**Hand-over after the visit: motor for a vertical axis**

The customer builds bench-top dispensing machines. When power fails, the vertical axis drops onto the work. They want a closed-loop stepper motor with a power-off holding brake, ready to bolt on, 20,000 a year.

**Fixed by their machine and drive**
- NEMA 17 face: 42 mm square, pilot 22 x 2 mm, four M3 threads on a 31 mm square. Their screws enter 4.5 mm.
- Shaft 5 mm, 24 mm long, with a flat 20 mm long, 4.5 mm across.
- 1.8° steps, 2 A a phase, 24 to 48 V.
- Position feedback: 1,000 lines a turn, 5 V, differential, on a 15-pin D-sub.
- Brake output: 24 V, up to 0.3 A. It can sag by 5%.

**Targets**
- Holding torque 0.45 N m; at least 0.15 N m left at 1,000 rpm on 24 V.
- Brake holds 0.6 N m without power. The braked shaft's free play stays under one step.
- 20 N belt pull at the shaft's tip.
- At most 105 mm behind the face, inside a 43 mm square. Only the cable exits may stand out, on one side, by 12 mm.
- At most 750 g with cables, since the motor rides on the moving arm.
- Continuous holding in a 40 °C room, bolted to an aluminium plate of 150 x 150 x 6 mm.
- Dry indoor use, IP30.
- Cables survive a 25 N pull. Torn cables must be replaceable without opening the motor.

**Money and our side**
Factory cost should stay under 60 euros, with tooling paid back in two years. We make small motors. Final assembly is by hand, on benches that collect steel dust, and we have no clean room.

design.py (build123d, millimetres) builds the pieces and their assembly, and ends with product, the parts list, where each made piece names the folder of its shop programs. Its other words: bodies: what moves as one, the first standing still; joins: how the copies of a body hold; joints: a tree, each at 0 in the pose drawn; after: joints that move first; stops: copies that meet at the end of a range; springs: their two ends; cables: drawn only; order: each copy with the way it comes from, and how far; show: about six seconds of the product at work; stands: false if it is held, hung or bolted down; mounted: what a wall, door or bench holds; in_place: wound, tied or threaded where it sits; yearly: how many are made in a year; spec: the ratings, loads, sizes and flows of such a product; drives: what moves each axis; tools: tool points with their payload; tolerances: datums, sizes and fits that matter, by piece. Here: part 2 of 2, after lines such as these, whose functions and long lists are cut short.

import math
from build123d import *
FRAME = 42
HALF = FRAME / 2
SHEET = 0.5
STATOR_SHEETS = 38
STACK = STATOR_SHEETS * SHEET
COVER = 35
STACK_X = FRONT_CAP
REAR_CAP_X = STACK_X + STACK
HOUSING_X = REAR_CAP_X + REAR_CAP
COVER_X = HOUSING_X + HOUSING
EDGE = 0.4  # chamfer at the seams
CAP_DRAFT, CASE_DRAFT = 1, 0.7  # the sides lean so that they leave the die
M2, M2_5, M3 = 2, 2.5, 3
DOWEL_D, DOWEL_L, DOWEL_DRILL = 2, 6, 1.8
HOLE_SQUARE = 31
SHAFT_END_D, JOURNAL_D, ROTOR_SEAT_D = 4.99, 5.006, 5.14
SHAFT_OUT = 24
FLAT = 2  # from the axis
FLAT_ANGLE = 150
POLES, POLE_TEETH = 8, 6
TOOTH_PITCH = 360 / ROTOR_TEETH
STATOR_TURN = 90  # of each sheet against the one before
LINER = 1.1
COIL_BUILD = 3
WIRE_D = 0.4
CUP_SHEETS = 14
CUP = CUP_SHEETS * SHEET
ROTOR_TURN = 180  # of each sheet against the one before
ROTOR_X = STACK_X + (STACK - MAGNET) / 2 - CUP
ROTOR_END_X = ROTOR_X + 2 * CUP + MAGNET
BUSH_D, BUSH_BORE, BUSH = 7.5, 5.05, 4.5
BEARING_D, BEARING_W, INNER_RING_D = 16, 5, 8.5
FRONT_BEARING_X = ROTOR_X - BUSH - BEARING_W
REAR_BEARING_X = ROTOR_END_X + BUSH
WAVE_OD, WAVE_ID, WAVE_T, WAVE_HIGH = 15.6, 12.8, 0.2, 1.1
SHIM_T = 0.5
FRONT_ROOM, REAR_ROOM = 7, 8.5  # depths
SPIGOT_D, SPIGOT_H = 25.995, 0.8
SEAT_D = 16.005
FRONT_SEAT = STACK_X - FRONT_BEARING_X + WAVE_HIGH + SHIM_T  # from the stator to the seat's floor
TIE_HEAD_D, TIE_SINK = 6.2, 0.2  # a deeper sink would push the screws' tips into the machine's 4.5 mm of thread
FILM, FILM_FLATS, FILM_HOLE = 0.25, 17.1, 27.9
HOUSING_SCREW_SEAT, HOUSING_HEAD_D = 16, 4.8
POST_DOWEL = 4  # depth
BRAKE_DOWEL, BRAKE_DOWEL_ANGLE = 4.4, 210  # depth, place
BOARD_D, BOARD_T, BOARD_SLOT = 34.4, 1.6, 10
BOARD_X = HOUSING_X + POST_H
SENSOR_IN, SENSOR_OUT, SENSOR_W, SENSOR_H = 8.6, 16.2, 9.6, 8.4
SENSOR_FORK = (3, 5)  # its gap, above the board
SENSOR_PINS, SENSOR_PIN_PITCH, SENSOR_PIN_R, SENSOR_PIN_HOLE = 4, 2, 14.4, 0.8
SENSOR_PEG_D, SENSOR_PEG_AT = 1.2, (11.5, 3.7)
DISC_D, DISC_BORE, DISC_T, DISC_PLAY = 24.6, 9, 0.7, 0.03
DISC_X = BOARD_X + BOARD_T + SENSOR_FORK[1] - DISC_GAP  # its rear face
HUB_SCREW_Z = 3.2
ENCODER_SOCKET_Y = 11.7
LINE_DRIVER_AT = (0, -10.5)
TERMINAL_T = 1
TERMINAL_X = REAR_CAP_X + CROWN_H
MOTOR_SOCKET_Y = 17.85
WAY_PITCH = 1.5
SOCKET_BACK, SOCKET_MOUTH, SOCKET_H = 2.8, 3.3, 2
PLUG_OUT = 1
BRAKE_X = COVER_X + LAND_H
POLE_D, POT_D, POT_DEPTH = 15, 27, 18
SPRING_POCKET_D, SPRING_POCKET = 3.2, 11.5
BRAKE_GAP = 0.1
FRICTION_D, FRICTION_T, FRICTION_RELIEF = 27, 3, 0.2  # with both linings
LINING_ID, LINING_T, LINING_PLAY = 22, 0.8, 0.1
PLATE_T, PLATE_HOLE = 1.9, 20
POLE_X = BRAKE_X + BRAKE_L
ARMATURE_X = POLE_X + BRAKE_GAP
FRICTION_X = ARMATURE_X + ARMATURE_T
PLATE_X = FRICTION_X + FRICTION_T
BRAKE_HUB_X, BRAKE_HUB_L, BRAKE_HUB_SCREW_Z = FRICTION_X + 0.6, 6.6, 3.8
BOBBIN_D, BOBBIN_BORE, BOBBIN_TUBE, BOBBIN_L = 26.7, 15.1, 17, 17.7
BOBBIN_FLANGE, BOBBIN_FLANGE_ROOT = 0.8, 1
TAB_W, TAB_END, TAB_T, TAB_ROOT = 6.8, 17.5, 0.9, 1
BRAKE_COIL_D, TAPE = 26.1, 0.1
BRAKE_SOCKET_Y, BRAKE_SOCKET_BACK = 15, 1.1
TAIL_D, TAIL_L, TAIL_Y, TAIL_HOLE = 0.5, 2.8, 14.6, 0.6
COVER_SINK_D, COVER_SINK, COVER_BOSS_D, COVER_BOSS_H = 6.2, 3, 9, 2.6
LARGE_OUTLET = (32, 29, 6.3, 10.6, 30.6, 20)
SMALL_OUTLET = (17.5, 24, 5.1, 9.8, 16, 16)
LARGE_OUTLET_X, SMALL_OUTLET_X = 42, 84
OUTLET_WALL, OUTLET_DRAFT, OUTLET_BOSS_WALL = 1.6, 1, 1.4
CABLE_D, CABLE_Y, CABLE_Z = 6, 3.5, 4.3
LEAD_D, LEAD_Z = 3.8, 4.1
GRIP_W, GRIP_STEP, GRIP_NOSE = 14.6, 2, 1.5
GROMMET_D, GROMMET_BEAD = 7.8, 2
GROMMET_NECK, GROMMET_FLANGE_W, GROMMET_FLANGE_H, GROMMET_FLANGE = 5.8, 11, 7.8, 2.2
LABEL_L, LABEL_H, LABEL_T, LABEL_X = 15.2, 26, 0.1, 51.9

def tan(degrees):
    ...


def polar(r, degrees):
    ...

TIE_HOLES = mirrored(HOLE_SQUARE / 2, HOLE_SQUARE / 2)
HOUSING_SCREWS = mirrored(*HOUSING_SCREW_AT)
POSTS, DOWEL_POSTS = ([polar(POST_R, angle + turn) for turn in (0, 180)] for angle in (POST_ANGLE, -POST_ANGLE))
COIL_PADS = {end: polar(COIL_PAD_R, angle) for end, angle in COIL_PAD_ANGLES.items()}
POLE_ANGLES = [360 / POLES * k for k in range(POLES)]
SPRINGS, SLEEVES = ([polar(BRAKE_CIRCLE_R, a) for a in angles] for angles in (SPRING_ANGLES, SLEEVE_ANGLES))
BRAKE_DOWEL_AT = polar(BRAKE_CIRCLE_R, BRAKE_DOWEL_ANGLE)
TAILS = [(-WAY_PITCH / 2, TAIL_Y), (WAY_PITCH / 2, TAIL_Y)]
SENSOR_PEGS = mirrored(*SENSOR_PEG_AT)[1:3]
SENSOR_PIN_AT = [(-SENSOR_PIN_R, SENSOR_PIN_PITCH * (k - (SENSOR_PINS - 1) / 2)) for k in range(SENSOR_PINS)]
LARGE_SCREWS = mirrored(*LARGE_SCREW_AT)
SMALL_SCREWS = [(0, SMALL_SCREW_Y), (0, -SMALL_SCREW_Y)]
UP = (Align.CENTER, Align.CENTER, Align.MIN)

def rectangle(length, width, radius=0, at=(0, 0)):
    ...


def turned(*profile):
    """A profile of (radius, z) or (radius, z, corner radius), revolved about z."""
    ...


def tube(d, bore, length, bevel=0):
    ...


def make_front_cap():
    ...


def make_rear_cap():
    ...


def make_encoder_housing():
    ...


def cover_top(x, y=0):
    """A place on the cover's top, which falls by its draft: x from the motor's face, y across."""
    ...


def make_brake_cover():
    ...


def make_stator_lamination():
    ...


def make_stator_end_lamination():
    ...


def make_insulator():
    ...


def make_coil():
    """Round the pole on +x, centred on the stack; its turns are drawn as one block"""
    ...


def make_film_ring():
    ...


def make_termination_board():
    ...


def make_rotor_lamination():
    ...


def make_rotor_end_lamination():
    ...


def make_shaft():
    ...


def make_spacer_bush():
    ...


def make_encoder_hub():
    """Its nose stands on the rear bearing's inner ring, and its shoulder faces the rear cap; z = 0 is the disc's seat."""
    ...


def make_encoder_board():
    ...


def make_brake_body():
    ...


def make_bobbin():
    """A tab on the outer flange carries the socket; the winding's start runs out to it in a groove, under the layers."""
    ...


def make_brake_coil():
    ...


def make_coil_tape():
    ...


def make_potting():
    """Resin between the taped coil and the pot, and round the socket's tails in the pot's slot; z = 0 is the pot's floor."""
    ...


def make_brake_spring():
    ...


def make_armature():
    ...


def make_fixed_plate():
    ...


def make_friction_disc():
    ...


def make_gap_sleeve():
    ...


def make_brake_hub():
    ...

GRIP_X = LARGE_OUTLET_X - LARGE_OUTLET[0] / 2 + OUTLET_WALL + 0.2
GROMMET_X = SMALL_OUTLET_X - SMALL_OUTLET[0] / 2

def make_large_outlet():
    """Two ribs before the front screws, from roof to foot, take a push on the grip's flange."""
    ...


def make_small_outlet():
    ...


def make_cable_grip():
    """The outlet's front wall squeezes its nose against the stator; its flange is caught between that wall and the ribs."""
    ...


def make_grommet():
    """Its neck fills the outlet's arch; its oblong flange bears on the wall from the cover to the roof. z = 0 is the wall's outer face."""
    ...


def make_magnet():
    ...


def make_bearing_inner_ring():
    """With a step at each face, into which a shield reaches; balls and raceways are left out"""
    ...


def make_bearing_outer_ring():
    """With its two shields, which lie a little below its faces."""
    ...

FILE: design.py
def wave(radius):
    rise = (WAVE_HIGH - WAVE_T) / 2
    return Edge.make_spline([(*polar(radius, a), rise + rise * math.cos(math.radians(3 * a))) for a in range(0, 360, 10)], periodic=True)


def make_wave_washer():
    with BuildPart() as washer:
        extrude(Face.make_surface_from_curves(wave(WAVE_ID / 2), wave(WAVE_OD / 2)), amount=WAVE_T, dir=(0, 0, 1))
    return washer.part


def make_bearing_shim():
    return tube(WAVE_OD, WAVE_ID, SHIM_T)


def make_friction_lining():
    return tube(FRICTION_D, LINING_ID, LINING_T)


def make_code_disc():
    return tube(DISC_D, DISC_BORE, DISC_T)


def make_optical_sensor():
    """A fork with the lamp in one arm and the detector in the other; z = 0 is the board's face."""
    with BuildPart() as sensor:
        extrude(rectangle(SENSOR_OUT - SENSOR_IN, SENSOR_W, 0.6, (-(SENSOR_IN + SENSOR_OUT) / 2, 0)), amount=SENSOR_H)
        with Locations((0, 0, SENSOR_FORK[0])):
            Box(DISC_D + 1.2, FRAME, SENSOR_FORK[1] - SENSOR_FORK[0], align=UP, mode=Mode.SUBTRACT)
        with BuildSketch():
            with Locations(*SENSOR_PIN_AT):
                Circle(SENSOR_PIN_HOLE / 2 - 0.1)
            with Locations(*SENSOR_PEGS):
                Circle(SENSOR_PEG_D / 2)
        extrude(amount=-BOARD_T - 0.4)
    return sensor.part


def make_line_driver():
    """An SO16 chip; its leads are drawn as one flat strip, and z = 0 is the board's face."""
    with BuildPart() as chip:
        Box(9.9, 3.9, 1.65, align=UP)
        Box(9.3, 6, 0.2, align=UP)
    return chip.part


def plug_body(ways, play=0, behind=SOCKET_BACK):
    """A crimp housing with a key rib on top and a latch on each side; it goes in toward -y."""
    half, back, front = ways * WAY_PITCH / 2 + 0.4 + play, 0.8 - behind - play, SOCKET_MOUTH + PLUG_OUT
    latch = [(half, back), (half, 0.4 - play), (half + 0.35, 1.6), (half + 0.35, 1.9 + play), (half, 1.9 + play), (half, front)]
    with BuildPart() as plug:
        with BuildSketch(Plane.XY.offset(0.3 - play)):
            Polygon(*latch, *[(-x, y) for x, y in reversed(latch)], align=None)
        extrude(amount=SOCKET_H - 0.7 + 2 * play)
        extrude(rectangle(1 + 2 * play, front - back, at=(WAY_PITCH, (front + back) / 2)).moved(Location((0, 0, 1))), amount=SOCKET_H - 1 + play)
    return plug.part


def socket(ways, behind=SOCKET_BACK):
    with BuildPart() as shell:
        extrude(rectangle(ways * WAY_PITCH + 3.75, behind + SOCKET_MOUTH, at=(0, (SOCKET_MOUTH - behind) / 2)), amount=SOCKET_H)
        add(plug_body(ways, 0.02, behind), mode=Mode.SUBTRACT)
    return shell.part


def make_motor_socket():
    return socket(4)


def make_encoder_socket():
    return socket(6)


def make_brake_socket():
    """Its two tails pass through the bobbin's tab; the winding's ends are wrapped round them and soldered."""
    with BuildPart() as header:
        add(socket(2, BRAKE_SOCKET_BACK))
        with BuildSketch():
            with Locations(*[(x, y - BRAKE_SOCKET_Y) for x, y in TAILS]):
                Circle(TAIL_D / 2)
        extrude(amount=-TAIL_L)
    return header.part


def make_brake_coil_plug():
    return plug_body(2, behind=BRAKE_SOCKET_BACK)


def make_motor_board_plug():
    return plug_body(4)


def make_encoder_board_plug():
    return plug_body(6)


def drive_plug(columns, rows, boot):
    """A latching 4.2 mm crimp housing that lies on z = 0; the cable enters at x = 0."""
    pitch, body, nose = 4.2, 10, 9.6
    width, height = columns * pitch + 1.2, rows * pitch + 1.2
    with BuildPart() as plug:
        with BuildSketch(Plane.YZ):
            with Locations((0, height / 2)):
                RectangleRounded(width, height, 0.6)
        extrude(amount=body)
        with BuildSketch(Plane.YZ.offset(body)):
            with Locations((0, height / 2)), GridLocations(pitch, pitch, columns, rows):
                RectangleRounded(3.6, 3.6, 0.5)
                Circle(1, mode=Mode.SUBTRACT)
        extrude(amount=nose)
        with BuildSketch(Plane.XZ):
            Polygon((6, height), (8, height), (8, height + 1.2), (16, height + 1.2), (16, height + 0.4), (18, height + 2.2), (1, height + 2.2), (1, height + 1.2), (6, height + 1.2), align=None)
        extrude(amount=1.7, both=True)
        with BuildSketch(Plane.YZ):
            with Locations((0, height / 2)):
                Circle(boot / 2)
        extrude(amount=2, mode=Mode.SUBTRACT)
    return plug.part


def make_motor_drive_plug():
    return drive_plug(2, 2, CABLE_D)


def make_brake_drive_plug():
    return drive_plug(2, 1, LEAD_D)


def make_encoder_drive_plug():
    """An overmoulded D-sub HD15 with two thumb screws; it lies on z = 0, and the cable enters at x = 0."""
    high = 15
    with BuildPart() as plug:
        with BuildSketch() as hood_plan:
            Polygon((10, -7), (20, -9), (24, -16.5), (38, -16.5), (38, 16.5), (24, 16.5), (20, 9), (10, 7), align=None)
            fillet(hood_plan.vertices(), 1.5)
        extrude(amount=high)
        with BuildSketch(Plane.YZ.offset(38)) as shell:
            with Locations((0, high / 2)):
                Trapezoid(18, 8.4, 80)
            fillet(shell.vertices(), 2)
        extrude(amount=6)
        with Locations(Location((0, 0, high / 2), (0, 90, 0))):
            add(turned((0, 2), (CABLE_D / 2, 2), (CABLE_D / 2, 0), (4.2, 0), (5.5, 11), (0, 11)))
            with Locations((0, 12.5), (0, -12.5)):
                add(turned((0, 10), (2.8, 10), (2.8, 24), (1.4, 24), (1.4, 43), (0, 43)))
    return plug.part


def make_label():
    with BuildPart() as label:
        extrude(rectangle(LABEL_L, LABEL_H, 1), amount=LABEL_T)
    return label.part


def shank(d, length):
    tip = 0.12 * d
    return [(0, -length), (d / 2 - tip, -length), (d / 2, tip - length), (d / 2, 0)]


def hex_key(flats, top, depth):
    with BuildPart() as key:
        with BuildSketch(Plane.XY.offset(top)):
            RegularPolygon(flats / 2, 6, major_radius=False)
        extrude(amount=-depth)
    return key.part


def cap_screw(d, length):
    """ISO 4762."""
    head, key = {M2_5: (4.5, 2), M3: (5.5, 2.5)}[d]
    with BuildPart() as screw:
        add(turned(*shank(d, length), (head / 2, 0), (head / 2, 0.9 * d), (0.45 * head, d), (0, d)))
        add(hex_key(key, d, 0.55 * d), mode=Mode.SUBTRACT)
    return screw.part


def pan_screw(d, length):
    """ISO 7045, with a cross recess."""
    head, high = {M2: (4, 1.6), M2_5: (5, 2.1), M3: (5.6, 2.4)}[d]
    with BuildPart() as screw:
        add(turned(*shank(d, length), (head / 2, 0), (head / 2, high, 0.55 * high), (0, high)))
        with Locations((0, 0, high)):
            for turn in (0, 90):
                Box(head / 2, d / 5, high, rotation=(0, 0, turn), mode=Mode.SUBTRACT)
    return screw.part


def make_dowel():
    with BuildPart() as pin:
        Cylinder(DOWEL_D / 2, DOWEL_L, align=UP)
        chamfer(pin.edges().filter_by(GeomType.CIRCLE), DOWEL_D / 10)
    return pin.part


SET_SCREW = 4


def make_set_screw():
    with BuildPart() as screw:
        add(turned(*shank(M3, SET_SCREW), (0, 0)))
        add(hex_key(1.5, 0, 1.6), mode=Mode.SUBTRACT)
    return screw.part


# Places in the product

def at(x, turn=0, spot=(0, 0), flipped=False):
    """On the axis, x behind the mounting face; spot is across and up. A flipped piece's z points forward."""
    place = Location(Plane.YZ) * Location((spot[0], spot[1] + HALF, x), (0, 0, turn))
    return place * Location((0, 0, 0), (0, 180, 0)) if flipped else place


def point(x, spot):
    return [x, spot[0], spot[1] + HALF]


def set_screw_at(x, bears_at):
    return at(x, FLAT_ANGLE) * Location((bears_at + SET_SCREW, 0, 0), (0, 90, 0))


LARGE_OUTLET_AT = Location((LARGE_OUTLET_X, 0, FRAME))
SMALL_OUTLET_AT = at(COVER_X) * cover_top(SMALL_OUTLET_X) * Location((0, 0, 0), (0, 0, -90))
GROMMET_AT = SMALL_OUTLET_AT * Location((GROMMET_X - SMALL_OUTLET_X, 0, LEAD_Z)) * Location(Plane.YZ)
LABEL_AT = Location((LABEL_X, (LABEL_X - HOUSING_X - EDGE) * tan(CASE_DRAFT) - HALF, HALF), (90, CASE_DRAFT, 0))
MOTOR_SOCKET_AT = at(TERMINAL_X + TERMINAL_T, spot=(0, MOTOR_SOCKET_Y))
ENCODER_SOCKET_AT = at(BOARD_X + BOARD_T, spot=(0, ENCODER_SOCKET_Y))
BOBBIN_X = POLE_X - POT_DEPTH
BRAKE_SOCKET_AT = at(BOBBIN_X + BOBBIN_L, spot=(0, BRAKE_SOCKET_Y))
MOTOR_PLUG, ENCODER_PLUG, BRAKE_PLUG = (84, 96), (84, 53), (98, 29)

if __name__ == "__main__":
    stator_sheet, rotor_sheet, rotor_end = make_stator_lamination(), make_rotor_lamination(), make_rotor_end_lamination()
    insulator, coil, bush = make_insulator(), make_coil(), make_spacer_bush()
    inner_ring, outer_ring = make_bearing_inner_ring(), make_bearing_outer_ring()
    spring, sleeve, lining = make_brake_spring(), make_gap_sleeve(), make_friction_lining()
    set_screw, dowel = make_set_screw(), make_dowel()
    tie_screw, cover_screw, board_screw, small_screw = pan_screw(M3, 35), cap_screw(M3, 40), pan_screw(M2, 6), pan_screw(M2_5, 8)
    large_screw, housing_screw, brake_screw = (cap_screw(M2_5, length) for length in (10, 20, 35))
    assembly = Compound(children=[
        at(STACK_X, flipped=True) * make_front_cap(),  # Front cap-1
        *[at(STACK_X + k * SHEET, k * STATOR_TURN) * stator_sheet for k in range(STATOR_SHEETS - 1)],  # Stator lamination
        at(REAR_CAP_X - SHEET, (STATOR_SHEETS - 1) * STATOR_TURN) * make_stator_end_lamination(),  # Stator end lamination-1
        at(STACK_X, flipped=True) * insulator,  # Insulator-1
        at(REAR_CAP_X) * insulator,  # Insulator-2
        *[at(STACK_X + STACK / 2, angle) * coil for angle in POLE_ANGLES],  # Stator coil
        at(TERMINAL_X) * make_termination_board(),  # Termination board-1
        MOTOR_SOCKET_AT * make_motor_socket(),  # Motor socket-1
        MOTOR_SOCKET_AT * make_motor_board_plug(),  # Motor board plug-1
        at(REAR_CAP_X + REAR_ROOM - FILM - 0.3) * make_film_ring(),  # Film ring-1
        at(REAR_CAP_X) * make_rear_cap(),  # Rear cap-1
        *[at(HOUSING_X - TIE_SINK, spot=spot) * tie_screw for spot in TIE_HOLES],  # Tie screw
        at(0, FLAT_ANGLE) * make_shaft(),  # Shaft-1
        *[at(ROTOR_X + k * SHEET, k * ROTOR_TURN) * rotor_sheet for k in range(CUP_SHEETS - 1)],  # Rotor lamination
        at(ROTOR_X + CUP - SHEET, (CUP_SHEETS - 1) * ROTOR_TURN) * rotor_end,  # Rotor end lamination-1
        at(ROTOR_X + CUP) * make_magnet(),  # Rotor magnet-1
        *[at(ROTOR_END_X - k * SHEET, TOOTH_PITCH / 2 + k * ROTOR_TURN, flipped=True) * rotor_sheet for k in range(CUP_SHEETS - 1)],  # Rotor lamination
        at(ROTOR_END_X - CUP + SHEET, TOOTH_PITCH / 2 + (CUP_SHEETS - 1) * ROTOR_TURN, flipped=True) * rotor_end,  # Rotor end lamination-2
        *[at(x) * bush for x in (ROTOR_X - BUSH, ROTOR_END_X)],  # Spacer bush
        *[at(x) * inner_ring for x in (FRONT_BEARING_X, REAR_BEARING_X)],  # Bearing inner ring
        *[at(x) * outer_ring for x in (FRONT_BEARING_X, REAR_BEARING_X)],  # Bearing outer ring
        at(FRONT_BEARING_X - WAVE_HIGH) * make_wave_washer(),  # Wave washer-1
        at(STACK_X - FRONT_SEAT) * make_bearing_shim(),  # Bearing shim-1
        at(DISC_X, FLAT_ANGLE) * make_encoder_hub(),  # Encoder hub-1
        at(DISC_X - DISC_T) * make_code_disc(),  # Code disc-1
        set_screw_at(DISC_X + HUB_SCREW_Z, SHAFT_END_D / 2) * set_screw,  # Set screw-1
        at(BOARD_X) * make_encoder_board(),  # Encoder board-1
        at(BOARD_X + BOARD_T) * make_optical_sensor(),  # Optical sensor-1
        at(BOARD_X + BOARD_T, spot=LINE_DRIVER_AT) * make_line_driver(),  # Line driver-1
        ENCODER_SOCKET_AT * make_encoder_socket(),  # Encoder socket-1
        ENCODER_SOCKET_AT * make_encoder_board_plug(),  # Encoder board plug-1
        *[at(BOARD_X + BOARD_T, spot=spot) * board_screw for spot in POSTS],  # Board screw
        *[at(BOARD_X - POST_DOWEL, spot=spot) * dowel for spot in DOWEL_POSTS],  # Dowel
        at(HOUSING_X) * make_encoder_housing(),  # Encoder housing-1
        *[at(HOUSING_X + HOUSING_SCREW_SEAT, spot=spot) * housing_screw for spot in HOUSING_SCREWS],  # Housing screw
        at(BRAKE_X - BRAKE_DOWEL, spot=BRAKE_DOWEL_AT) * dowel,  # Dowel-3
        at(BRAKE_X) * make_brake_body(),  # Brake body-1
        at(BOBBIN_X) * make_bobbin(),  # Bobbin-1
        at(BOBBIN_X + BOBBIN_FLANGE_ROOT) * make_brake_coil(),  # Brake coil-1
        at(BOBBIN_X + BOBBIN_FLANGE_ROOT) * make_coil_tape(),  # Coil tape-1
        at(BOBBIN_X) * make_potting(),  # Potting-1
        BRAKE_SOCKET_AT * make_brake_socket(),  # Brake socket-1
        BRAKE_SOCKET_AT * make_brake_coil_plug(),  # Brake coil plug-1
        *[at(POLE_X - SPRING_POCKET, spot=spot) * spring for spot in SPRINGS],  # Brake spring
        *[at(POLE_X, spot=spot) * sleeve for spot in SLEEVES],  # Gap sleeve
        at(ARMATURE_X) * make_armature(),  # Armature-1
        at(FRICTION_X, FLAT_ANGLE) * make_friction_disc(),  # Friction disc-1
        *[at(x) * lining for x in (FRICTION_X, PLATE_X - LINING_T)],  # Friction lining
        at(PLATE_X) * make_fixed_plate(),  # Fixed plate-1
        *[at(PLATE_X + PLATE_T, spot=spot) * brake_screw for spot in SLEEVES],  # Brake screw
        at(BRAKE_HUB_X, FLAT_ANGLE) * make_brake_hub(),  # Brake hub-1
        set_screw_at(BRAKE_HUB_X + BRAKE_HUB_SCREW_Z, FLAT) * set_screw,  # Set screw-2
        at(COVER_X) * make_brake_cover(),  # Brake cover-1
        *[at(COVER_X + COVER - COVER_SINK, spot=spot) * cover_screw for spot in TIE_HOLES],  # Cover screw
        LARGE_OUTLET_AT * make_large_outlet(),  # Large outlet-1
        at(GRIP_X, spot=(0, HALF + CABLE_Z)) * make_cable_grip(),  # Cable grip-1
        *[LARGE_OUTLET_AT * Location((x, y, LARGE_OUTLET[2])) * large_screw for x, y in LARGE_SCREWS],  # Large outlet screw
        SMALL_OUTLET_AT * make_small_outlet(),  # Small outlet-1
        GROMMET_AT * make_grommet(),  # Grommet-1
        *[SMALL_OUTLET_AT * Location((x, y, SMALL_OUTLET[2])) * small_screw for x, y in SMALL_SCREWS],  # Small outlet screw
        LABEL_AT * make_label(),  # Label-1
        Location(MOTOR_PLUG) * make_motor_drive_plug(),  # Motor drive plug-1
        Location(ENCODER_PLUG) * make_encoder_drive_plug(),  # Encoder drive plug-1
        Location(BRAKE_PLUG) * make_brake_drive_plug(),  # Brake drive plug-1
    ])


# Wiring

FORWARD, BACK, ABOVE, BELOW, NEAR = [-1, 0, 0], [1, 0, 0], [0, 0, 1], [0, 0, -1], [0, -1, 0]
JACKET_X, JACKET_Z = GRIP_X + 2 * GRIP_STEP, FRAME + CABLE_Z
LEAD_END = list((GROMMET_AT * Location((0, 0, OUTLET_WALL + GROMMET_FLANGE))).position)
LEAD_OUT = list((GROMMET_AT * Location((0, 0, -GROMMET_BEAD))).position)


def cable(d, finish, *way):
    return {"d": d, "finish": finish, "through": [["frame", list(spot), list(heading)] for spot, heading in way]}


def way_y(k, ways):
    return WAY_PITCH * (k - (ways - 1) / 2)


LOOP_LOW, LOOP_HIGH, LOOP_Y, LOOP_BEND = FRAME + 1.4, FRAME + 8, -6.8, 4.5  # the motor cores' service loop


def motor_core(k, colour):
    """A service loop of 50 mm under the large outlet: back along the floor, forward under the roof, and straight down into the plug."""
    x, y, top = TERMINAL_X + TERMINAL_T + 1, way_y(k, 4), HALF + MOTOR_SOCKET_Y + SOCKET_MOUTH + PLUG_OUT
    dy, dz = [(-0.6, 0.6), (0.6, 0.6), (-0.6, -0.6), (0.6, -0.6)][k]
    turn, out, low = LARGE_OUTLET_X + 5 + k, LOOP_Y + dy, LOOP_LOW + dz
    across = (0, y - out, LOOP_HIGH - low)
    return cable(1.1, colour + " plastic", ((JACKET_X, dy - CABLE_Y, JACKET_Z + dz), BACK), ((x + 1, dy - 5, JACKET_Z - 0.9 + dz), (1, -0.5, -0.4)),
                 ((turn - 3, out, low), BACK), ((turn, out, low), BACK), ((turn + math.hypot(*across) / 2, (out + y) / 2, (low + LOOP_HIGH) / 2), across),
                 ((turn, y, LOOP_HIGH), FORWARD), ((x + LOOP_BEND, y, LOOP_HIGH), FORWARD), ((x, y, LOOP_HIGH - LOOP_BEND), BELOW), ((x, y, top), BELOW))


def encoder_core(k, colour):
    """Past the motor's plug, then down through the housing's window."""
    x, y, top = BOARD_X + BOARD_T + 1, way_y(k, 6), HALF + ENCODER_SOCKET_Y + SOCKET_MOUTH + PLUG_OUT
    lane, high = CABLE_Y + k // 2, JACKET_Z + k % 2
    return cable(0.9, colour + " plastic", ((JACKET_X, lane - 0.5, high), BACK), ((TERMINAL_X + 2, lane, high), BACK),
                 ((x - 4, (lane + y) / 2 + 0.5, high - 0.8), (1, (y - lane) / 6, -0.4)), ((x, y, FRAME - 1), BELOW), ((x, y, top), BELOW))


def brake_core(k, colour):
    """A service loop of 30 mm under the small outlet, then straight down through the cover's hole into the plug."""
    x, y, top = BOBBIN_X + BOBBIN_L + 1, way_y(k, 2), HALF + BRAKE_SOCKET_Y + SOCKET_MOUTH + PLUG_OUT
    turn, low, bend = SMALL_OUTLET_X + 3, FRAME + 1, 3
    return cable(0.9, colour + " plastic", ((LEAD_END[0], 0.7 * y, LEAD_END[2]), BACK), ((x, 2.4 * y, LEAD_END[2] - 1.2), (1, 0.4 * y, -0.6)),
                 ((turn, 3 * y, low), BACK), ((turn + bend, 2 * y, low + bend), (0, -0.3 * y, 1)), ((turn, y, low + 2 * bend), FORWARD),
                 ((x + bend, y, low + 2 * bend), FORWARD), ((x, y, low + bend), BELOW), ((x, y, top), BELOW))


def brake_coil_end(tail):
    """From the winding along the tab's underside to a tail."""
    x, (y, r) = BOBBIN_X + BOBBIN_L - TAB_ROOT - 0.2, tail
    start = (y / 3, BRAKE_COIL_D / 2 - 1)
    return cable(0.2, "copper", (point(x, start), ABOVE), (point(x, (y, r - TAIL_D / 2)), (0, y, 2)))


HEAD_X = REAR_CAP_X + LINER + COIL_BUILD  # the top of the coils' rear heads


def round_the_crown(r, angles):
    """Points of a wire that runs over the coil heads, between the insulator's flange and rim."""
    way = math.copysign(1, angles[-1] - angles[0])
    return [(point(HEAD_X + WIRE_D / 2 + 0.1, polar(r, a)), (0, *polar(way, a + 90))) for a in angles]


def coil_link(r, pole):
    return cable(WIRE_D, "copper", *round_the_crown(r, [pole + 5, pole + 25, pole + 45, pole + 65, pole + 85]))


def coil_end(r, angles, pad):
    way, end = round_the_crown(r, angles), point(TERMINAL_X, COIL_PADS[pad])
    return cable(WIRE_D, "copper", *way, (end, [b - a for a, b in zip(way[-1][0], end)]))


A_RING, B_RING = 17.05, 16.55


# Product

def copies(name, count, first=1):
    return [f"{name}-{k}" for k in range(first, first + count)]


def made(folder, material, finish, **more):
    return {"folder": folder, "material": material, "finish": finish, **more}


def bought(name, material, finish, grams, **more):
    return {"bought": name, "material": material, "finish": finish, "grams": grams, **more}


def put(names, way, travel):
    return {"put": names if isinstance(names, list) else [names], "from": way, "travel": travel}


def stacked(sheets, way):
    """The end sheet first; each further one locks into the one before."""
    return [{"put": [sheets[-1]]}, *[put(sheet, way, 3) for sheet in reversed(sheets[:-1])]]


STATOR = [*copies("Stator lamination", STATOR_SHEETS - 1), "Stator end lamination-1"]
FRONT_CUP = [*copies("Rotor lamination", CUP_SHEETS - 1), "Rotor end lamination-1"]
REAR_CUP = [*copies("Rotor lamination", CUP_SHEETS - 1, CUP_SHEETS), "Rotor end lamination-2"]
COILS = copies("Stator coil", POLES)
LININGS = copies("Friction lining", 2)
RADIAL = [0, *polar(1, FLAT_ANGLE)]
COVER_UP = [tan(CASE_DRAFT), 0, 1]
DIE_CAST, SILICON_STEEL = "aluminium A380", "electrical steel M400-50A"
CAP_FACE, CAP_TIE_HOLE = [HOLE_SQUARE / 2, HALF - 2, 0], [*TIE_HOLES[0], BEARING_W]
CAP_SEAT, CAP_SPIGOT = [SEAT_D / 2, 0, BEARING_W], [SPIGOT_D / 2, 0, -SPIGOT_H / 4]

product = {
    "name": "NEMA 17 closed-loop stepper motor with holding brake",
    "yearly": 20000,
    "pieces": {
        "Front cap": made("front_cap", DIE_CAST, "black paint"),  # face and pilot are masked and stay bright; one finish
        "Rear cap": made("rear_cap", DIE_CAST, "black paint"),
        "Encoder housing": made("encoder_housing", DIE_CAST, "black paint"),
        "Brake cover": made("brake_cover", DIE_CAST, "black paint"),
        "Stator lamination": made("stator_lamination", SILICON_STEEL, "black paint"),  # only the stack's outside is painted
        "Stator end lamination": made("stator_end_lamination", SILICON_STEEL, "black paint"),
        "Insulator": made("insulator", "PA6-GF30", "white plastic"),
        "Termination board": made("termination_board", "FR4", "green plastic"),
        "Film ring": made("film_ring", "PET", "white plastic"),
        "Shaft": made("shaft", "stainless steel 303", "stainless steel"),
        "Rotor lamination": made("rotor_lamination", SILICON_STEEL, "steel"),
        "Rotor end lamination": made("rotor_end_lamination", SILICON_STEEL, "steel"),
        "Spacer bush": made("spacer_bush", "brass C360", "brass"),
        "Encoder hub": made("encoder_hub", "aluminium 6061-T6", "aluminium"),
        "Encoder board": made("encoder_board", "FR4", "green plastic"),
        "Brake body": made("brake_body", "free-cutting steel 11SMnPb30", "zinc steel"),
        "Bobbin": made("bobbin", "PBT-GF30", "black plastic"),
        "Brake spring": made("brake_spring", "spring steel", "steel"),
        "Gap sleeve": made("gap_sleeve", "free-cutting steel 11SMnPb30", "zinc steel"),
        "Armature": made("armature", "steel DC01", "blackened steel"),
        "Fixed plate": made("fixed_plate", "steel DC01", "blackened steel"),
        "Friction disc": made("friction_disc", "bakelite", "brown plastic"),
        "Brake hub": made("brake_hub", "sintered steel", "steel"),
        "Large outlet": made("large_outlet", "PA6-GF30", "black plastic"),
        "Small outlet": made("small_outlet", "PA6-GF30", "black plastic"),
        "Cable grip": made("cable_grip", "rubber NBR", "black rubber"),
        "Grommet": made("grommet", "rubber NBR", "black rubber"),
        # Only the wire is bought: the maker winds the coils in place
        "Stator coil": bought("enamelled copper wire 0.37 mm, class F: winding of 37 turns, 0.37 ohm, 2 A", "copper", "copper", 2.2),
        "Brake coil": bought("enamelled copper wire 0.16 mm, class F: winding of 1980 turns, 115 ohm, 24 V 5 W", "copper", "copper", 24),
        "Coil tape": bought("polyester insulating tape 0.05 mm, class B: two wraps", "PET", "yellow plastic", 0.2),
        "Potting": bought("filled epoxy potting resin, class F, poured under vacuum", "epoxy resin", "black plastic", 0.9),
        "Friction lining": bought("brake lining ring 27 x 22 x 0.8, ground, aramid and mineral fibre in resin, static friction 0.4 or more on steel, to 250 C",
                                  "brake lining", "dark grey plastic", 0.3),
        "Rotor magnet": bought("ring magnet 23 x 5.4 x 2, magnetised along, neodymium N35SH", "neodymium", "nickel", 5.9),
        "Bearing inner ring": {"bought": "BEARING 625"},
        "Bearing outer ring": {"bought": "BEARING 625"},
        "Wave washer": bought("wave spring washer for bearing 625, 15.6 x 12.8 x 0.2, rated 20 N", "spring steel", "bright steel", 0.1, flexible=True),
        "Bearing shim": bought("shim ring 15.6 x 12.8 x 0.5, from a set of 0.1 to 1 in steps of 0.1", "steel", "bright steel", 0.25),
        "Code disc": bought("code disc, chrome on glass, 1000 lines at radius 11, 24.6 x 9 x 0.7", "glass", "clear", 0.7),
        "Optical sensor": bought("transmissive optical encoder module with locating pegs, two channels, 5 V 20 mA, -40 to 115 C", "PC", "black plastic", 0.8),
        "Line driver": bought("differential line driver RS-422, 5 V, SO16, -40 to 125 C", "epoxy resin", "black plastic", 0.15),
        "Motor socket": bought("Molex Pico-Lock 1.5 mm board socket, 4 ways, 3 A", "PA6", "white plastic", 0.2),
        "Encoder socket": bought("Molex Pico-Lock 1.5 mm board socket, 6 ways, 3 A", "PA6", "white plastic", 0.3),
        "Brake socket": bought("latching 1.5 mm socket, right angle, with solder tails, 2 ways, 2 A, to 125 C", "PA6-GF30", "white plastic", 0.1),
        "Brake coil plug": bought("latching 1.5 mm crimp plug, 2 ways, 2 A, to 125 C", "PA6-GF30", "black plastic", 0.1),
        "Motor board plug": bought("Molex Pico-Lock 1.5 mm crimp plug, 4 ways, 3 A", "PA6", "black plastic", 0.2),
        "Encoder board plug": bought("Molex Pico-Lock 1.5 mm crimp plug, 6 ways, 3 A", "PA6", "black plastic", 0.3),
        "Motor drive plug": bought("latching 4.2 mm crimp plug, 4 ways, 9 A", "PA6", "white plastic", 2.5),
        "Brake drive plug": bought("latching 4.2 mm crimp plug, 2 ways, 9 A", "PA6", "white plastic", 1.4),
        "Encoder drive plug": bought("D-sub HD15 plug, overmoulded, with thumb screws", "PVC", "black plastic", 24),
        "Label": bought("self-adhesive polyester warning label 26 x 15", "PET", "white plastic", 0.05),
        # M3 screws take 0.6 N m, M2.5 in metal 0.4, the outlets' and the board's 0.2.
        "Tie screw": {"bought": "ISO7045 M3x35"},
        "Cover screw": {"bought": "ISO4762 M3x40", "finish": "blackened steel"},
        "Board screw": {"bought": "ISO7045 M2x6"},
        "Housing screw": {"bought": "ISO4762 M2.5x20"},
        "Brake screw": {"bought": "ISO4762 M2.5x35"},
        "Dowel": {"bought": "ISO2338 2x6"},
        "Set screw": {"bought": "ISO4026 M3x4"},
        "Large outlet screw": {"bought": "ISO4762 M2.5x10", "finish": "blackened steel"},
        "Small outlet screw": {"bought": "ISO7045 M2.5x8", "finish": "zinc steel"},
    },
    "bodies": {
        "frame": ["Front cap-1"],
        # The friction disc turns with the shaft, but floats along its hub
        "rotor": ["Shaft-1", *FRONT_CUP, *REAR_CUP, "Rotor magnet-1", *copies("Spacer bush", 2), *copies("Bearing inner ring", 2),
                  "Encoder hub-1", "Code disc-1", "Brake hub-1", "Friction disc-1", *LININGS, *copies("Set screw", 2)],
        "armature": ["Armature-1"],
    },
    "joins": [
        *[[a, b, "press"] for sheets in (STATOR, FRONT_CUP, REAR_CUP) for a, b in zip(sheets, sheets[1:])],
        *[[part, "Shaft-1", "press"] for part in (*FRONT_CUP, *REAR_CUP, *copies("Bearing inner ring", 2))],
        ["Rotor magnet-1", "Rotor end lamination-1", "magnet"],
        ["Rotor magnet-1", "Rotor end lamination-2", "magnet"],
        *[[coil, insulator, "tie"] for coil in COILS for insulator in copies("Insulator", 2)],
        ["Termination board-1", "Insulator-2", "glue"],
        ["Motor socket-1", "Termination board-1", "solder"],
        ["Motor board plug-1", "Motor socket-1", "snap"],
        ["Code disc-1", "Encoder hub-1", "glue"],
        ["Optical sensor-1", "Encoder board-1", "solder"],
        ["Line driver-1", "Encoder board-1", "solder"],
        ["Encoder socket-1", "Encoder board-1", "solder"],
        ["Encoder board plug-1", "Encoder socket-1", "snap"],
        ["Brake coil-1", "Bobbin-1", "linked"],
        ["Coil tape-1", "Brake coil-1", "glue"],
        ["Brake socket-1", "Bobbin-1", "glue"],
        ["Bobbin-1", "Brake body-1", "glue"],
        *[["Potting-1", part, "glue"] for part in ("Brake body-1", "Coil tape-1")],
        ["Brake coil plug-1", "Brake socket-1", "snap"],
        *[[lining, "Friction disc-1", "glue"] for lining in LININGS],
        *[[pin, "Rear cap-1", "press"] for pin in copies("Dowel", 2)],
        ["Dowel-3", "Encoder housing-1", "press"],
        ["Label-1", "Encoder housing-1", "glue"],
    ],
    "joints": [
        {"name": "shaft", "type": "hinge", "on": "frame", "moves": "rotor", "at": [FRONT_BEARING_X + BEARING_W / 2, 0, HALF], "axis": BACK, "after": {"brake": BRAKE_GAP}},
        {"name": "brake", "type": "slide", "on": "frame", "moves": "armature", "at": [ARMATURE_X, 0, HALF], "axis": FORWARD, "range": [0, BRAKE_GAP]},
    ],
    "stops": [
        {"joint": "brake", "at": 0, "between": ["Armature-1", "Friction lining-1"]},
        {"joint": "brake", "at": BRAKE_GAP, "between": ["Armature-1", "Brake body-1"]},
    ],
    "springs": [{"copy": name, "from": ["frame", point(POLE_X - SPRING_POCKET, spot)], "to": ["armature", point(ARMATURE_X, spot)]}
                for name, spot in zip(copies("Brake spring", len(SPRINGS)), SPRINGS)],
    # Brake: six springs of 12.2 N on two linings, mean radius 12.3, friction 0.4, hold 0.72 N m: 1.6 times the motor's torque,
    # which they still hold at a friction of 0.25. The braked shaft has 0.7 degrees of play in the square, and 0.4 more in the armature's notches.
    # The coil gives 413 ampere-turns cold, and 274 at 130 C on 22.8 V. These pull 160 N over the new gap of 0.1, 117 N over 0.15 and 83 N over 0.2,
    # against 73 N of springs. It works the "brake" slide, which is no axis and lists no drive
    # Heat, at 2 A in both phases with the brake open and the flange on aluminium 150 x 150 x 6: the encoder rises 40 K, the winding 80 K (class B)
    # Motor: 200 steps a turn. 0.45 N m is the holding torque at 2 A; about 0.2 N m is left at 1000 rpm on 24 V
    "drives": [{"joint": "shaft", "by": ["Stator coil-1", "Rotor magnet-1"], "rated": 0.45, "peak": 0.45, "speed": 6000, "brake": True}],
    "tools": [{"on": "Shaft-1", "at": [-SHAFT_OUT, 0, HALF], "payload_kg": 2}],  # the rated side load of 20 N

    # Rails, all from the separate closed-loop drive, whose stop circuit cuts the phases and the brake rail together:
    #   phases, 24 to 48 V chopped to 2 A: motor cable, 4 x AWG 24 (A black and red, B yellow and blue), termination board, 4 coils in series a phase, wound in turn left and right
    #   encoder, 5 V 0.1 A: shielded encoder cable, 6 x AWG 28, encoder board; HD15 pins 2 +5 V, 3 ground, 1 A+, 13 A-, 11 B+, 12 B-, shield on the shell
    #   brake, 24 V 0.21 A from the drive's brake relay, which has the surge suppressor: brake cable, 2 x AWG 28, socket on the bobbin, brake coil
    "cables": [
        cable(CABLE_D, "black rubber", ((JACKET_X, -CABLE_Y, JACKET_Z), FORWARD), ((25, -CABLE_Y, JACKET_Z), FORWARD), ((10, -0.5, 47.8), (-1, 0.49, 0.07)),
              ((-1.2, 12.5, 46.6), (-0.39, 1, -0.19)), ((-4.6, 32, 41.8), (-0.06, 1, -0.29)), ((-5, 57, 33), (0.05, 1, -0.45)), ((1, 77, 22), (0.65, 1, -0.55)),
              ((25, 92, 12), (1, 0.3, -0.3)), ((MOTOR_PLUG[0] - 8, MOTOR_PLUG[1], 4.8), BACK), ((MOTOR_PLUG[0] + 2, MOTOR_PLUG[1], 4.8), BACK)),
        cable(CABLE_D, "black rubber", ((JACKET_X, CABLE_Y, JACKET_Z), FORWARD), ((26, CABLE_Y, JACKET_Z), FORWARD), ((12.5, 9.1, 46.9), (-0.7, 0.7, 0)),
              ((6.9, 22.6, 46), (0, 1, -0.12)), ((12.5, 36.5, 43.3), (0.68, 0.68, -0.25)), ((32, 46, 33), (0.8, 0.2, -0.65)),
              ((ENCODER_PLUG[0] - 6, ENCODER_PLUG[1], 7.5), BACK), ((ENCODER_PLUG[0] + 2, ENCODER_PLUG[1], 7.5), BACK)),
        cable(LEAD_D, "black rubber", (LEAD_END, FORWARD), (LEAD_OUT, FORWARD), ((61, 13, 45.8), (0, 1, 0)), ((61, 17, 45.8), (0, 1, 0)), ((61, BRAKE_PLUG[1] + 1, 32), BELOW),
              ((61, BRAKE_PLUG[1] + 1, 20), BELOW), ((78, BRAKE_PLUG[1], 2.7), BACK), ((BRAKE_PLUG[0] + 2, BRAKE_PLUG[1], 2.7), BACK)),
        *[motor_core(k, colour) for k, colour in enumerate(("black", "yellow", "blue", "red"))],
        *[encoder_core(k, colour) for k, colour in enumerate(("red", "white", "black", "blue", "green", "yellow"))],
        *[brake_core(k, colour) for k, colour in enumerate(("red", "black"))],
        *[brake_coil_end(tail) for tail in TAILS],
        *[coil_link(A_RING, pole) for pole in (180, 270, 360)],
        *[coil_link(B_RING, pole) for pole in (135, 225, 315)],
        coil_end(A_RING, [175, 155, 135, 129], "A+"), coil_end(B_RING, [93, 80, 65], "A-"),
        coil_end(B_RING - 0.5, [141, 137], "B+"), coil_end(B_RING - 0.5, [41, 44], "B-"),
    ],
    "order": [
        {"group": "stator", "steps": [
            *stacked(STATOR, FORWARD),
            put("Insulator-1", FORWARD, 20), put("Insulator-2", BACK, 20),
            {"put": COILS, "in_place": "wound"},
            {"group": "termination", "steps": [{"put": ["Termination board-1"]}, put("Motor socket-1", BACK, 10)]},
            put("@termination", BACK, 10)]},
        {"group": "front cup", "steps": stacked(FRONT_CUP, FORWARD)},
        {"group": "rear cup", "steps": stacked(REAR_CUP, BACK)},
        # Toothed nests in the press turn the cups half a pitch against each other; the rotor is magnetised in the closed motor
        {"group": "rotor", "steps": [
            {"put": ["Shaft-1"]}, put("@front cup", FORWARD, 50), put("Rotor magnet-1", BACK, 80), put("@rear cup", BACK, 80),
            put("Spacer bush-1", FORWARD, 40), put("Spacer bush-2", BACK, 70),
            put(["Bearing inner ring-1", "Bearing outer ring-1"], FORWARD, 35), put(["Bearing inner ring-2", "Bearing outer ring-2"], BACK, 65)]},
        {"put": ["Front cap-1"]}, put("Bearing shim-1", BACK, 15), put("Wave washer-1", BACK, 15), put("@rotor", BACK, 40), put("@stator", BACK, 95),
        put("Film ring-1", BACK, 60), put("Rear cap-1", BACK, 70), put(copies("Tie screw", 4), BACK, 40),
        {"group": "code wheel", "steps": [{"put": ["Encoder hub-1"]}, put("Code disc-1", FORWARD, 15)]},
        put("@code wheel", BACK, 60), put("Set screw-1", RADIAL, 10),
        {"group": "encoder", "steps": [{"put": ["Encoder board-1"]}, put(["Optical sensor-1", "Line driver-1", "Encoder socket-1"], BACK, 15)]},
        put("@encoder", NEAR, 45), put(copies("Dowel", 2), BACK, 15), put(copies("Board screw", 2), BACK, 15), put("Encoder board plug-1", ABOVE, 15),
        put("Encoder housing-1", BACK, 60), put(copies("Housing screw", 4), BACK, 30), put("Dowel-3", BACK, 10),
        {"group": "brake coil", "steps": [
            {"put": ["Bobbin-1"]}, {"put": ["Brake coil-1"], "in_place": "wound"}, {"put": ["Coil tape-1"], "in_place": "wound"}, put("Brake socket-1", BACK, 10)]},
        {"group": "brake magnet", "steps": [{"put": ["Brake body-1"]}, put("@brake coil", BACK, 25), {"put": ["Potting-1"], "in_place": "poured"}]},
        {"group": "lined disc", "steps": [{"put": ["Friction disc-1"]}, put(LININGS[0], FORWARD, 5), put(LININGS[1], BACK, 5)]},
        # The brake is stacked on the upright motor. The armature is pressed down, and the coil, fed through its socket, holds it until the screws are tight.
        # The hub centres the loose disc; a feeler then checks the gap
        put("@brake magnet", BACK, 40), put(copies("Brake spring", len(SPRINGS)), BACK, 20), put("Armature-1", BACK, 15), put(copies("Gap sleeve", 3), BACK, 10),
        put("Brake hub-1", BACK, 15), put("Set screw-2", RADIAL, 20), put("@lined disc", BACK, 15), put("Fixed plate-1", BACK, 15), put(copies("Brake screw", 3), BACK, 45),
        put("Brake cover-1", BACK, 40), put(copies("Cover screw", 4), BACK, 45),
        # Rubbers and plugs come on their finished cables; they are put singly
        put("Motor board plug-1", ABOVE, 15), put("Cable grip-1", ABOVE, 15), put("Large outlet-1", ABOVE, 15), put(copies("Large outlet screw", 4), ABOVE, 20),
        put("Brake coil plug-1", ABOVE, 15), put("Grommet-1", COVER_UP, 15), put("Small outlet-1", COVER_UP, 15), put(copies("Small outlet screw", 2), COVER_UP, 20),
        put("Label-1", NEAR, 10), put(["Motor drive plug-1", "Encoder drive plug-1", "Brake drive plug-1"], ABOVE, 20),
    ],
    "show": [
        {"move": {"brake": BRAKE_GAP}, "seconds": 0.5},
        {"move": {"shaft": 90}, "seconds": 0.7},
        {"move": {"shaft": 180}, "seconds": 0.7},
        {"move": {"shaft": 900}, "seconds": 2, "steady": True},
        {"move": {"shaft": 0}, "seconds": 1.8},
        {"move": {"brake": 0}, "seconds": 0.5},
    ],
    # Spigot and bearing seat centre the rotor in the air gap
    "tolerances": {cap: {"datums": [CAP_FACE, CAP_SEAT, CAP_TIE_HOLE], "features": [{"at": CAP_SEAT, "size": "H6"}, {"at": CAP_SPIGOT, "size": "h6", "position": 0.02}]}
                   for cap in ("Front cap", "Rear cap")},
    "mounted": ["Front cap-1"],
    "stands": False,
    "spec": {
        "grams": 650,
        "volts": 24,
        "ip": 30,
        "mates": [["Front cap-1", "NEMA 17"]],
        "loads": [{"on": "Shaft-1", "newtons": 20, "way": BELOW, "at": [-SHAFT_OUT, 0, HALF]}, {"joint": "shaft", "newton_metres": 0.45}],
    },
}
